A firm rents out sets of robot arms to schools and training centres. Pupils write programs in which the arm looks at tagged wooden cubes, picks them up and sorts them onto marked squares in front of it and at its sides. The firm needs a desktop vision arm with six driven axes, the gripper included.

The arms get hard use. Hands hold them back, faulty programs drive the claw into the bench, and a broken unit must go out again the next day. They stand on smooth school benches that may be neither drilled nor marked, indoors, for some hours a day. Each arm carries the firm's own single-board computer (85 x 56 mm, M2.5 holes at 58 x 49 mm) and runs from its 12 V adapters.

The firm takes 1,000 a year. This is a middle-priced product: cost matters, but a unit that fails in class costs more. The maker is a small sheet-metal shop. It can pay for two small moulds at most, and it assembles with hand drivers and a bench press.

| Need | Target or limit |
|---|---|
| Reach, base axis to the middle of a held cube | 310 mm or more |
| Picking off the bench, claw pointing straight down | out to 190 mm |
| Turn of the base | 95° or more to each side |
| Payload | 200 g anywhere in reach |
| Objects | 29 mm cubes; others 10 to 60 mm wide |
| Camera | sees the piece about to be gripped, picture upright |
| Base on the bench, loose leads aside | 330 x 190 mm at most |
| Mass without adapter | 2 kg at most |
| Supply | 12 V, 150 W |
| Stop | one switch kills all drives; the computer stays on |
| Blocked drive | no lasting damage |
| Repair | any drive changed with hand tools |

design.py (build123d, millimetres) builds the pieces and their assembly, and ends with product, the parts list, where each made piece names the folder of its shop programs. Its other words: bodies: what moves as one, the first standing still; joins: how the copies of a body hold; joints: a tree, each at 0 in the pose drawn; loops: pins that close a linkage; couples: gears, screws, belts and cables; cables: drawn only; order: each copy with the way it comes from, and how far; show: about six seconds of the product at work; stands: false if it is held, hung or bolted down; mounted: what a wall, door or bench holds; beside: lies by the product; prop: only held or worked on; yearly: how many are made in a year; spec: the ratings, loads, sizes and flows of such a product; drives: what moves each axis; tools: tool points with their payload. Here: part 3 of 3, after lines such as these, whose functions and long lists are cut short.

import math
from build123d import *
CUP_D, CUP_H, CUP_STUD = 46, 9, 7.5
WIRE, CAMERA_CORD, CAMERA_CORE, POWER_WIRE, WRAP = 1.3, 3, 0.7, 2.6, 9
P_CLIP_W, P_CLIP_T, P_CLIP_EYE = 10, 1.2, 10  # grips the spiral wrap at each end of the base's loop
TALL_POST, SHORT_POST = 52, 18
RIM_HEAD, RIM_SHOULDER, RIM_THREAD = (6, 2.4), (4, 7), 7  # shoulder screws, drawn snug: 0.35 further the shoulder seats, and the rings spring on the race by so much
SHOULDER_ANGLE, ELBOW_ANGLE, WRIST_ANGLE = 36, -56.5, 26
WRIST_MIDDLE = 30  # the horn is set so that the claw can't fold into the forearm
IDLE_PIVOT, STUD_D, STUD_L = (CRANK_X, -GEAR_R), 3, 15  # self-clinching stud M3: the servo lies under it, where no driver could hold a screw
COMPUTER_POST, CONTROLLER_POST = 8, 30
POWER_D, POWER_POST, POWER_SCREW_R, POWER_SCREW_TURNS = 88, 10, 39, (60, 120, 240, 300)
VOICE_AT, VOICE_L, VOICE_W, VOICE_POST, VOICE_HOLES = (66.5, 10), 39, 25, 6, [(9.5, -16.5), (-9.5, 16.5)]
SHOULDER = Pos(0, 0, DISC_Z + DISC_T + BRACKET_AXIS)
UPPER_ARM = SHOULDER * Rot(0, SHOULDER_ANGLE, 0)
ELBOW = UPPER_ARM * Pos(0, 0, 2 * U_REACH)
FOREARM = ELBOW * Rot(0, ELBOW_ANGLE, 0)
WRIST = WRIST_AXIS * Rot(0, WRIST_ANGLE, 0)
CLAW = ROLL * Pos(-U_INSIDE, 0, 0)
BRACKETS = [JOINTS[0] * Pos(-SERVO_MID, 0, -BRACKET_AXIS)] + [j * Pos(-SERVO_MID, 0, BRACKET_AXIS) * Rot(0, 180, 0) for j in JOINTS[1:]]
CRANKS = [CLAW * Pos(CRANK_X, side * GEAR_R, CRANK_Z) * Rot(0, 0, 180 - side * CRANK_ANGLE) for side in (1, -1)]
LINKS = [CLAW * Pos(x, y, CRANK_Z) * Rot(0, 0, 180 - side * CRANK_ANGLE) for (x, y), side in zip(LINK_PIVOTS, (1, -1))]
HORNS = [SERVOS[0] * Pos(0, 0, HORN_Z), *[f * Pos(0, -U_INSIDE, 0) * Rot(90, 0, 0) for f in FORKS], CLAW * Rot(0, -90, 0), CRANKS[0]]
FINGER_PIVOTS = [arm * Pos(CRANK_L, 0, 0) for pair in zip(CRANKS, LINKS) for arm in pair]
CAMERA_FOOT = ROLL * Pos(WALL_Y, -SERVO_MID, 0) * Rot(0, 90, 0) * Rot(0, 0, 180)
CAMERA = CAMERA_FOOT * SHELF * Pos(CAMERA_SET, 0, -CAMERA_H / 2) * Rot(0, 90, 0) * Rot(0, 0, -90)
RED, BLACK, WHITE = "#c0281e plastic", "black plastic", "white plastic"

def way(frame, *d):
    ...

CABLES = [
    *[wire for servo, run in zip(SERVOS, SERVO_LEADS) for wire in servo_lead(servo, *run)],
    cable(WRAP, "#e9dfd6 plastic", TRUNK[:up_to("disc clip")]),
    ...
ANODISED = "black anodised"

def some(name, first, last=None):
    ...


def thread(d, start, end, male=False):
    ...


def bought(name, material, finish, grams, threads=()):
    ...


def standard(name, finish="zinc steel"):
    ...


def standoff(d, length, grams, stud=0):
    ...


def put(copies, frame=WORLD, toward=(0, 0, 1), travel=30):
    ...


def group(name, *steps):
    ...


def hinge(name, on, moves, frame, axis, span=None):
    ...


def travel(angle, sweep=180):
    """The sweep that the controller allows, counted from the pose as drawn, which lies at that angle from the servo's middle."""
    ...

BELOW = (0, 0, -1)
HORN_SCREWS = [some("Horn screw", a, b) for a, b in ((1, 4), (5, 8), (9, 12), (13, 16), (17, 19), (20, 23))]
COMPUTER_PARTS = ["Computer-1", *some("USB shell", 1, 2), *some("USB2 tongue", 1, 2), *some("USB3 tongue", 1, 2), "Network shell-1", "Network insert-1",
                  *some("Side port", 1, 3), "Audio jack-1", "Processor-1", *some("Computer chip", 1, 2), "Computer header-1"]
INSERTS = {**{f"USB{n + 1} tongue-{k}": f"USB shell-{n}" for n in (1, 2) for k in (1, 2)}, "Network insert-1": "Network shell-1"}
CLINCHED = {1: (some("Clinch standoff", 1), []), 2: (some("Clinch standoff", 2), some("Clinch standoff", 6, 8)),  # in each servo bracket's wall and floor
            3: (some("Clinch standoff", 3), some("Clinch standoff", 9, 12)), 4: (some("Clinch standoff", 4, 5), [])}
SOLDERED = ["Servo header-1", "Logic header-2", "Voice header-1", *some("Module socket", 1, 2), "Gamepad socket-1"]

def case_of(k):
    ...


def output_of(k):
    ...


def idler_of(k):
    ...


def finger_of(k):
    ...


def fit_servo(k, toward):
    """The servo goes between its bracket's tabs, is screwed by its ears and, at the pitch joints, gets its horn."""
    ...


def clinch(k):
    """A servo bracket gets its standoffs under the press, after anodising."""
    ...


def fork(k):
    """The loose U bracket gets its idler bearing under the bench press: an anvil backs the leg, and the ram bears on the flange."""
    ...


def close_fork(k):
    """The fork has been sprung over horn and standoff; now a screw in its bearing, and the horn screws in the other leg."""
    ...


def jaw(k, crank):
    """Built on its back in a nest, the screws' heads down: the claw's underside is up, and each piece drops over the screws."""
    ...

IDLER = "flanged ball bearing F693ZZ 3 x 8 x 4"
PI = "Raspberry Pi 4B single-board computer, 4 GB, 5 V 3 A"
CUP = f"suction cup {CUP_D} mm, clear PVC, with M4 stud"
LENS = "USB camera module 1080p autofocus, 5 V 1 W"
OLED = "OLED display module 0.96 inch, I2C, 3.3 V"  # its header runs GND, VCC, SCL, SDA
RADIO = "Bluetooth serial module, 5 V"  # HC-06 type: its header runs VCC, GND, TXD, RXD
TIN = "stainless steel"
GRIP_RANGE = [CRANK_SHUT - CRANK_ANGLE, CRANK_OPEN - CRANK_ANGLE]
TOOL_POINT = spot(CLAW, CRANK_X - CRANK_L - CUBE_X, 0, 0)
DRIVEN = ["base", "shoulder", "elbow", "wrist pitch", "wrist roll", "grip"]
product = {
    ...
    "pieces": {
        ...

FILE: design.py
        "Idler outer ring": bought(IDLER, "bearing steel", "ground steel", 0.55),
        "Idler inner ring": bought(IDLER, "bearing steel", "ground steel", 0.4),
        "Clinch standoff": standard("STANDOFF M3x3"),
        "Disc standoff": standard("STANDOFF M3x4"),
        "Cord clamp": bought("screw-down cord clamp for twin cord 5.3 x 2.6, nylon, black", "PA6", BLACK, 0.2),
        "Cord bush": bought("strain-relief bush, moulded on the camera's cable", "PVC", BLACK, 0.1),
        "Cable clip": bought("self-adhesive cable clip, nylon, black", "PA6", BLACK, 0.4),
        "P clip": bought(f"nylon P-clip {WRAP} mm, {P_CLIP_W} wide, M3, black", "PA6", BLACK, 0.7),
        "Suction cup": bought(CUP, "PVC", "clear", 6),
        "Cup stud": bought(CUP, "steel", "zinc steel", 2, [thread(4, (0, 0, CUP_H), (0, 0, CUP_H + CUP_STUD), True)]),
        "Tall standoff": standoff(3, TALL_POST, 10.8),
        "Short standoff": standoff(3, SHORT_POST, 3.9, 6),
        "Power standoff": standoff(3, POWER_POST, 2.1, 6),
        "Computer standoff": standoff(2.5, COMPUTER_POST, 1.4, 6),
        "Controller standoff": standoff(2.5, CONTROLLER_POST, 5.4, 6),
        "Voice standoff": standoff(2.5, VOICE_POST, 1, 6),
        "Link spacer": bought("aluminium round spacer M3 x 3, plain, outside 6", "aluminium", "aluminium", 0.16),
        "Clip spacer": bought("aluminium round spacer M3 x 3, plain, outside 6", "aluminium", "aluminium", 0.16),
        "Crank washer": bought("large or penny washer ISO7093 M3, 9 x 0.8, zinc steel", "steel", "zinc steel", 0.35),
        "Bridge spacer": bought("aluminium round spacer M3 x 8, plain, outside 6", "aluminium", "aluminium", 0.44),
        "Finger spacer": bought("aluminium round spacer M3 x 15, plain, outside 6, black", "aluminium", ANODISED, 0.82),
        "Dome nut": standard("DIN1587 M4"),
        "Standoff screw": standard("ISO7045 M3x8"),
        "Rim screw": bought("pan head shoulder screw 4 x 7, M3 x 7, cross recess", "steel", "zinc steel", 1.4,
                            [thread(3, (0, 0, -RIM_SHOULDER[1]), (0, 0, -RIM_SHOULDER[1] - RIM_THREAD), True)]),
        "Clip screw": standard("ISO7045 M3x14", "blackened steel"),
        "Disc screw": standard("ISO7045 M3x8"),
        "Centre screw": standard("ISO7045 M3x6"),
        "Claw screw": standard("ISO7380 M3x6"),
        "Horn screw": standard("ISO7045 M3x5"),
        "Ear screw": bought("pan washer head screw M3 x 10, collar 7", "steel", "blackened steel", 0.9, [thread(3, (0, 0, 0), (0, 0, -10), True)]),
        "Ear nut": standard("ISO10511 M3", "blackened steel"),
        "Web screw": standard("ISO7045 M3x10", "blackened steel"),
        "Web nut": standard("ISO10511 M3", "blackened steel"),
        "Back screw": standard("ISO7045 M3x4", "blackened steel"),
        "Cord screw": standard("ISO7045 M3x10", "blackened steel"),
        "Low screw": bought("ultra-low head screw M3 x 4, head 6 x 0.8", "steel", "blackened steel", 0.35, [thread(3, (0, 0, 0), (0, 0, -4), True)]),
        "Crank stud": standard(f"STUD M{STUD_D}x{STUD_L}"),
        "Idler screw": standard("ISO7045 M3x8"),
        "Foot screw": standard("ISO7045 M3x4", "blackened steel"),
        "Camera screw": standard("ISO7045 M2x4", "blackened steel"),
        "Shelf screw": standard("ISO7045 M2.5x6", "blackened steel"),
        "Pivot screw": standard("ISO7045 M3x25"),
        "Finger screw": standard("ISO7045 M3x28"),
        "Lock nut": standard("ISO10511 M3"),
        "Standoff nut": standard("ISO4032 M3"),
        "Power screw": standard("ISO7045 M3x6"),
        "Board nut": standard("ISO4032 M2.5"),
        "Board screw": standard("ISO7045 M2.5x5"),
        "Computer": bought(PI, "FR4", "#2f7d55 plastic", 20),
        "USB shell": bought(PI, "steel", TIN, 4.5),
        "USB2 tongue": bought(PI, "PBT", BLACK, 0.4),
        "USB3 tongue": bought(PI, "PBT", "#2f66c8 plastic", 0.4),
        "Network shell": bought(PI, "steel", TIN, 4),
        "Network insert": bought(PI, "PBT", BLACK, 1.4),
        "Side port": bought(PI, "steel", TIN, 0.6),
        "Audio jack": bought(PI, "PBT", BLACK, 0.8),
        "Processor": bought(PI, "copper", TIN, 2.4),
        "Computer chip": bought(PI, "epoxy", BLACK, 0.3),
        "Computer header": bought(PI, "brass pins in PBT", BLACK, 2.4),
        "Heat sink": bought("finned heat sink 32 x 40 for Raspberry Pi 4, black, with thermal tape", "aluminium", ANODISED, 16),
        "Camera module": bought(LENS, "FR4", "#2f7d55 plastic", 4),
        "Camera lens": bought(LENS, "glass", "#6f7378 plastic", 0.1),
        "Voice module": bought("speech recognition module, I2C, 5 V", "FR4", "#2f7d55 plastic", 5),
        "Display board": bought(OLED, "FR4", "#5668b4 plastic", 2.2),
        "Display glass": bought(OLED, "glass", "#99938d plastic", 1.8),
        "Radio module": bought(RADIO, "FR4", "#4f9fba plastic", 2.2),
        "Radio chip": bought(RADIO, "FR4", "#9fb2d4 plastic", 1),
        "Servo header": bought("pin header 3 x 6, 2.54 pitch, 3 A a pin", "brass pins in PBT", BLACK, 1.2),
        "Stacking socket": bought("elevated stacking socket 2 x 5, 2.54 pitch, 27.5 high, 3 A a pin", "brass contacts in PBT", BLACK, 3),
        "Logic header": bought("shrouded keyed header, XH type, 3 pins, 3 A", "brass pins in PA", WHITE, 0.3),
        "Voice header": bought("shrouded keyed header, XH type, 4 pins, 3 A", "brass pins in PA", WHITE, 0.4),
        "Module socket": bought("pin socket 1 x 4, 2.54 pitch", "brass contacts in PBT", BLACK, 0.4),
        "Gamepad socket": bought("pin socket 1 x 6, 2.54 pitch", "brass contacts in PBT", BLACK, 0.6),
        "Servo plug": bought("servo plug, 3 pins, 2.54 pitch, 3 A", "brass contacts in PA", BLACK, 0.4),
        "Logic plug": bought("keyed crimp plug, XH type, 3 pins, 3 A", "brass contacts in PA", WHITE, 0.3),
        "Voice plug": bought("keyed crimp plug, XH type, 4 pins, 3 A", "brass contacts in PA", WHITE, 0.4),
        "Board plug": bought("crimp plug, SH type, 4 pins, 1 mm pitch, on the camera's cable", "brass contacts in PA", WHITE, 0.1),
        "Camera plug": bought("USB-C plug, moulded on the camera's cable", "steel in PVC", BLACK, 2),
        "Supply socket": bought("in-line power DIN socket, 4 pins, keyed, 12 V 15 A", "brass in PVC", BLACK, 8),
    },
    "bodies": {
        "base": ["Base plate-1"],
        "turntable": [*output_of(1), "Hub-1", "Inner race-1", "Top disc-1", *some("Disc screw", 1, 4), *some("Disc standoff", 1, 4), "Servo bracket-1", *some("Low screw", 1, 4),
                      *case_of(2), *idler_of(1), "P clip-2", "Clip spacer-1", "Clip screw-1"],
        "upper arm": [*output_of(2), *output_of(3), *some("U bracket", 1, 2), *some("Web screw", 1, 4), *some("Web nut", 1, 4), *some("Idler outer ring", 1, 2),
                      *some("Cable clip", 1, 2)],
        "forearm": [*case_of(3), *idler_of(2), "Servo bracket-2", *some("Clinch standoff", 6, 8), *some("Back screw", 1, 3), "L bracket-1", "U bracket-3",
                    *some("Web screw", 5, 8), *some("Web nut", 5, 8), *output_of(4), "Idler outer ring-3", "Cable clip-3"],
        "wrist": [*case_of(4), *case_of(5), *idler_of(3), *some("Servo bracket", 3, 4), *some("Clinch standoff", 4, 5), *some("Clinch standoff", 9, 12), *some("Low screw", 5, 8),
                  "Camera bracket-1", *some("Foot screw", 1, 2), "Camera shell-1", "Camera lid-1", "Cord bush-1", "Camera module-1", "Camera lens-1", "Board plug-1",
                  *some("Camera screw", 1, 6), *some("Shelf screw", 1, 2)],
        "claw": [*output_of(5), "Claw plate-1", *case_of(6), "Claw bridge-1", *some("Bridge spacer", 1, 2),
                 *some("Link spacer", 1, 3), "Crank stud-1", "Pivot bush-7", "Crank washer-1", "Lock nut-11", *some("Pivot bush", 1, 2), *some("Pivot screw", 1, 2), *some("Lock nut", 1, 2),
                 "Cube-1"],
        "drive crank": [*output_of(6), "Drive crank-1"],
        "idle crank": ["Idle crank-1"],
        "right link": ["Link-1"],
        "left link": ["Link-2"],
        "right finger": finger_of(1),
        "left finger": finger_of(2),
    },
    # Screws without a lock nut go in with medium threadlocker. The rim screws are tightened home, at 0.4 N m, on their shoulders; the rings then hold the race with 85 N a screw.
    # The base's servo is centred in the deck on a gauge; the gripper's servo is shifted on its ear screws to set the mesh.
    "joins": [
        *[[f"Idler outer ring-{k}", f"U bracket-{k}", "press"] for k in (1, 2, 3)],  # N7; flange and screw locate them
        *[[standoff, f"Servo bracket-{k}", "press"] for k, (wall, floor) in CLINCHED.items() for standoff in wall + floor],  # their hexagon heads sink into the sheet
        *[[standoff, "Top disc-1", "press"] for standoff in some("Disc standoff", 1, 4)],
        ["Crank stud-1", "Claw bridge-1", "press"],  # its flush head sinks into the sheet
        *[[f"Cable clip-{k}", f"U bracket-{k}", "glue"] for k in (1, 2, 3)],  # by their own foam tape
        *[[f"Finger pad-{k}", f"Finger-{k}", "overmould"] for k in (1, 2)],
        *[[part, "Computer-1", "solder"] for part in COMPUTER_PARTS[1:] if part not in INSERTS],
        *[[part, shell, "press"] for part, shell in INSERTS.items()],  # the shells' tabs hold them as the computer is sold
        ["Heat sink-1", "Processor-1", "glue"],  # by its own thermal tape
        *[[part, "Controller-1", "solder"] for part in [*SOLDERED, "Stacking socket-1"]],
        ["Logic header-1", "Power board-1", "solder"],
        # Plugs and modules are pushed on by hand, and their contact springs hold them
        *[[plug, "Servo header-1", "press"] for plug in some("Servo plug", 1, 6)],
        *[[f"Logic plug-{k}", f"Logic header-{k}", "press"] for k in (1, 2)],
        ["Voice plug-1", "Voice header-1", "press"],
        ["Voice plug-2", "Voice module-1", "press"],
        ["Board plug-1", "Camera module-1", "press"],
        ["Display board-1", "Module socket-1", "press"],
        ["Radio module-1", "Module socket-2", "press"],
        ["Camera plug-1", "Side port-1", "press"],
    ],
    # The servos turn 270 degrees; the controller stops each joint short of its brackets, and keeps the arm off the table, the rim screws and the boards.
    "joints": [
        hinge("base", "base", "turntable", HORNS[0], (0, 0, 1), travel(0, 270)),  # the outer sorting squares ask for 95 degrees
        hinge("shoulder", "turntable", "upper arm", SHOULDER, (0, 1, 0), travel(SHOULDER_ANGLE)),
        hinge("elbow", "upper arm", "forearm", ELBOW, (0, 1, 0), travel(ELBOW_ANGLE)),
        hinge("wrist pitch", "forearm", "wrist", WRIST, (0, 1, 0), travel(WRIST_ANGLE - WRIST_MIDDLE)),
        hinge("wrist roll", "wrist", "claw", CLAW, (-1, 0, 0), travel(0)),
        hinge("grip", "claw", "drive crank", CRANKS[0], BELOW, GRIP_RANGE),
        hinge("idle crank", "claw", "idle crank", CRANKS[1], (0, 0, 1)),
        hinge("right link", "claw", "right link", LINKS[0], BELOW),
        hinge("left link", "claw", "left link", LINKS[1], (0, 0, 1)),
        hinge("right finger", "drive crank", "right finger", FINGER_PIVOTS[0], (0, 0, 1)),
        hinge("left finger", "idle crank", "left finger", FINGER_PIVOTS[2], BELOW),
    ],
    "couples": [{"follows": "idle crank", "drive": "grip", "ratio": 1, "between": ["Idle crank-1", "Drive crank-1"]}],
    "loops": [{"between": [f"{side} link", f"{side} finger"], "at": list(pivot.position), "axis": list(way(CLAW, 0, 0, 1))} for side, pivot in zip(("right", "left"), FINGER_PIVOTS[1::2])],
    # Stall 2 N m at 6.8 V, a third of it in steady use; 0.16 s for 60 degrees. As on all arms of this class, shoulder and elbow work above their steady rating when they
    # reach out: the payload at full stretch (1.8 and 1.0 N m) is a slow lift of some seconds, and between moves the arm rests folded as drawn, under a third of stall.
    "drives": [{"joint": joint, "by": [f"Servo case-{k}", f"Servo output-{k}"], "rated": 0.67, "peak": 2, "speed": 375, "brake": False} for k, joint in enumerate(DRIVEN, 1)],
    "tools": [{"on": "Claw plate-1", "at": list(TOOL_POINT), "payload_kg": 0.2}],
    # Rails: 12 V 12.5 A from a mains adapter, by the keyed in-line socket and the black cord (1.5 mm2) to the power board; all drives at stall and the logic take 11 A.
    #   Servo rails A (base, shoulder, roll) and B (elbow, wrist, grip): 6.8 V 8 A each for 3 x 2.6 A at stall, from two converters on the power board, each behind a 5 A fuse.
    #   Three wires of 1.5 mm2 reach the controller's terminal; there each servo's lead has a resettable fuse of 2.6 A.
    #   Logic: 12 V behind a 2 A fuse of its own, by the keyed three-wire lead to the controller. It shares no converter with the drives.
    #   5 V 3 A from the controller's converter: computer (with the camera), radio and voice module. 3.3 V 0.3 A: microcontroller, display, gamepad receiver.
    # Stop: the controller's slide switch enables both servo converters through that lead's third wire. Off or unplugged, all six drives are dead; on, the rails ramp up softly.
    # Drives: each servo holds its own motor bridge and potentiometer, and has no brake; a three-wire lead (2.6 A at stall) reaches it from the servo header.
    # Sensors: the camera by its USB cable to the computer's type C port, set as a host; the voice module by a keyed four-wire lead to the controller's I2C header.
    # Computer: the controller's stacking socket, which the four standoffs locate, brings 5 V (pins 2, 4), ground (6, 9) and the serial line (8, 10).
    "cables": CABLES,
    "order": [
        put("Base plate-1"),
        put(some("Power standoff", 1, 4) + some("Computer standoff", 1, 4) + some("Voice standoff", 1, 2)),
        put(some("Standoff nut", 1, 4) + some("Board nut", 1, 6), toward=BELOW),
        put(["Cord clamp-1", "P clip-1"]), put(some("Cord screw", 1, 2)), put(some("Lock nut", 12, 13), toward=BELOW),
        put(some("Tall standoff", 1, 4)), put(some("Standoff screw", 1, 4), toward=BELOW),
        put(some("Suction cup", 1, 6) + some("Cup stud", 1, 6), toward=BELOW), put(some("Dome nut", 1, 6)),
        group("power board", put("Power board-1"), put("Logic header-1")), put("@power board", travel=60), put("Voice module-1"),
        put(some("Power screw", 1, 4) + some("Board screw", 5, 6)), put(["Logic plug-1", "Voice plug-2"]),
        put(COMPUTER_PARTS), put("Heat sink-1"), put(some("Controller standoff", 1, 4)), put("Camera plug-1", toward=(-1, 0, 0), travel=10),
        group("controller", put("Controller-1"), put(SOLDERED), put("Stacking socket-1", toward=BELOW)),
        put("@controller"), put(some("Board screw", 1, 4)), put(["Logic plug-2", "Voice plug-1"]),
        put(["Display board-1", "Display glass-1"]), put(["Radio module-1", "Radio chip-1"]),
        group("deck", put("Servo deck-1"), *fit_servo(1, (0, 0, 1))),
        put("@deck", travel=50), put(some("Short standoff", 1, 4)), put("Seat ring-1"),
        group("hub", put("Horn-1"), put("Hub-1"), put(HORN_SCREWS[0])), put("@hub"),
        put(["Outer race-1", "Race balls-1", "Inner race-1"]), group("disc", put("Top disc-1"), put(some("Disc standoff", 1, 4), toward=BELOW)),
        put("@disc"), put(some("Disc screw", 1, 4)), put("Clamp ring-1"), put(some("Rim screw", 1, 4)),
        group("shoulder bracket", *clinch(1)), put("@shoulder bracket"), put(some("Low screw", 1, 4)), *fit_servo(2, (0, 1, 0)),
        fork(1), fork(2), fork(3),
        group("upper arm", put("@fork 1"), put("@fork 2", UPPER_ARM), put(some("Web screw", 1, 4), UPPER_ARM, BELOW), put(some("Web nut", 1, 4), UPPER_ARM)),
        put("@upper arm", UPPER_ARM, travel=50), *close_fork(1), put("Clip spacer-1"), put("P clip-2", toward=(0, 1, 0)), put("Clip screw-1"),
        group("forearm", put("L bracket-1"), put("@fork 3", FOREARM), put(some("Web screw", 5, 8), FOREARM, BELOW), put(some("Web nut", 5, 8), FOREARM),
              group("elbow", *clinch(2), *fit_servo(3, (0, -1, 0))), put("@elbow", BRACKETS[1]), put(some("Back screw", 1, 3), BRACKETS[1], BELOW)),
        put("@forearm", FOREARM, travel=50), *close_fork(2),
        group("camera", put("Camera shell-1"), put(["Camera module-1", "Camera lens-1"], CAMERA), put(some("Camera screw", 1, 2), CAMERA),
              {"put": ["Board plug-1"], "path": [list(way(CAMERA, 0, -4, 0)), list(way(CAMERA, 0, 0, 15))]},
              group("lid", put("Camera lid-1"), put("Cord bush-1", CAMERA, (0, -1, 0), 15)), put("@lid", CAMERA),
              put(some("Camera screw", 3, 6), CAMERA), put("Camera bracket-1", CAMERA, (0, -1, 0)), put(some("Shelf screw", 1, 2), CAMERA, (0, -1, 0), 10)),
        group("wrist", *clinch(3), *fit_servo(4, (0, -1, 0)), group("roll bracket", *clinch(4)), put("@roll bracket", WRIST), put(some("Low screw", 5, 8), WRIST),
              *fit_servo(5, (0, -1, 0))),
        put("@wrist", WRIST, travel=50), *close_fork(3),
        put("@camera", CAMERA_FOOT), put(some("Foot screw", 1, 2), CAMERA_FOOT),
        group("drive crank", put("Claw horn-1"), put("Drive crank-1", CLAW), put(HORN_SCREWS[5], CLAW)), *jaw(1, "@drive crank"), *jaw(2, "Idle crank-1"),

        # The claw is built on the bench, on two pins through its link pivots; it goes on the roll spline whole, and one screw holds it, driven between the fingers.
        group("claw", put("Claw plate-1"), put("Roll horn-1", HORNS[4], BELOW), put(HORN_SCREWS[4], HORNS[4]),
              put(["Servo case-6", "Servo output-6"], CLAW, BELOW), put(some("Ear screw", 21, 24), CLAW, BELOW), put(some("Ear nut", 21, 24), CLAW),
              put(some("Bridge spacer", 1, 2), CLAW), group("bridge", put("Claw bridge-1"), put("Crank stud-1", CLAW, BELOW)), put("@bridge", CLAW),
              put(some("Link spacer", 1, 3), CLAW), put([*some("Pivot bush", 1, 2), "Pivot bush-7"], CLAW), put("@jaw 1", CLAW), put("@jaw 2", CLAW),
              put(["Centre screw-4", "Crank washer-1", *some("Pivot screw", 1, 2)], CLAW), put("Lock nut-11", CLAW), put(some("Lock nut", 1, 2), CLAW, BELOW)),
        put("@claw", HORNS[4]), {"put": ["Claw screw-1"], "path": [list(way(CLAW, -8.2, 0, 0)), list(way(CLAW, 0, 0, 30))]},
        put(some("Cable clip", 1, 3), toward=(0, 1, 0)), *[put(plug) for plug in some("Servo plug", 1, 6)], put("Supply socket-1"),
        put("Cube-1", CLAW), put(some("Cube", 2, 3)),
    ],
    "show": [
        {"move": {"shoulder": -30, "elbow": -15, "wrist pitch": -10, "wrist roll": 45}, "seconds": 1.2},
        {"move": {"base": 95, "wrist roll": 0}, "seconds": 1.3},
        {"move": {"shoulder": -57, "elbow": -31, "wrist pitch": -7.5}, "seconds": 1.2},
        {"move": {"grip": 40}, "seconds": 0.6},
        {"move": {"grip": 0}, "seconds": 0.5},
        {"move": {"shoulder": -20, "elbow": 0, "wrist pitch": 0}, "seconds": 0.9},
        {"move": {"base": 0, "shoulder": 0}, "seconds": 1.1},
    ],
    "stands": False,
    "mounted": some("Suction cup", 1, 6),  # they stick to the table
    "beside": some("Cube", 2, 3),
    "spec": {"grams": 1450, "volts": 12, "watts": 150,
             "loads": [{"on": "Carrier-1", "newtons": 14, "way": list(way(CLAW, 0, 0, 1)), "at": list(TOOL_POINT)}]},  # the wrist's servo stalls with the claw on the table
}
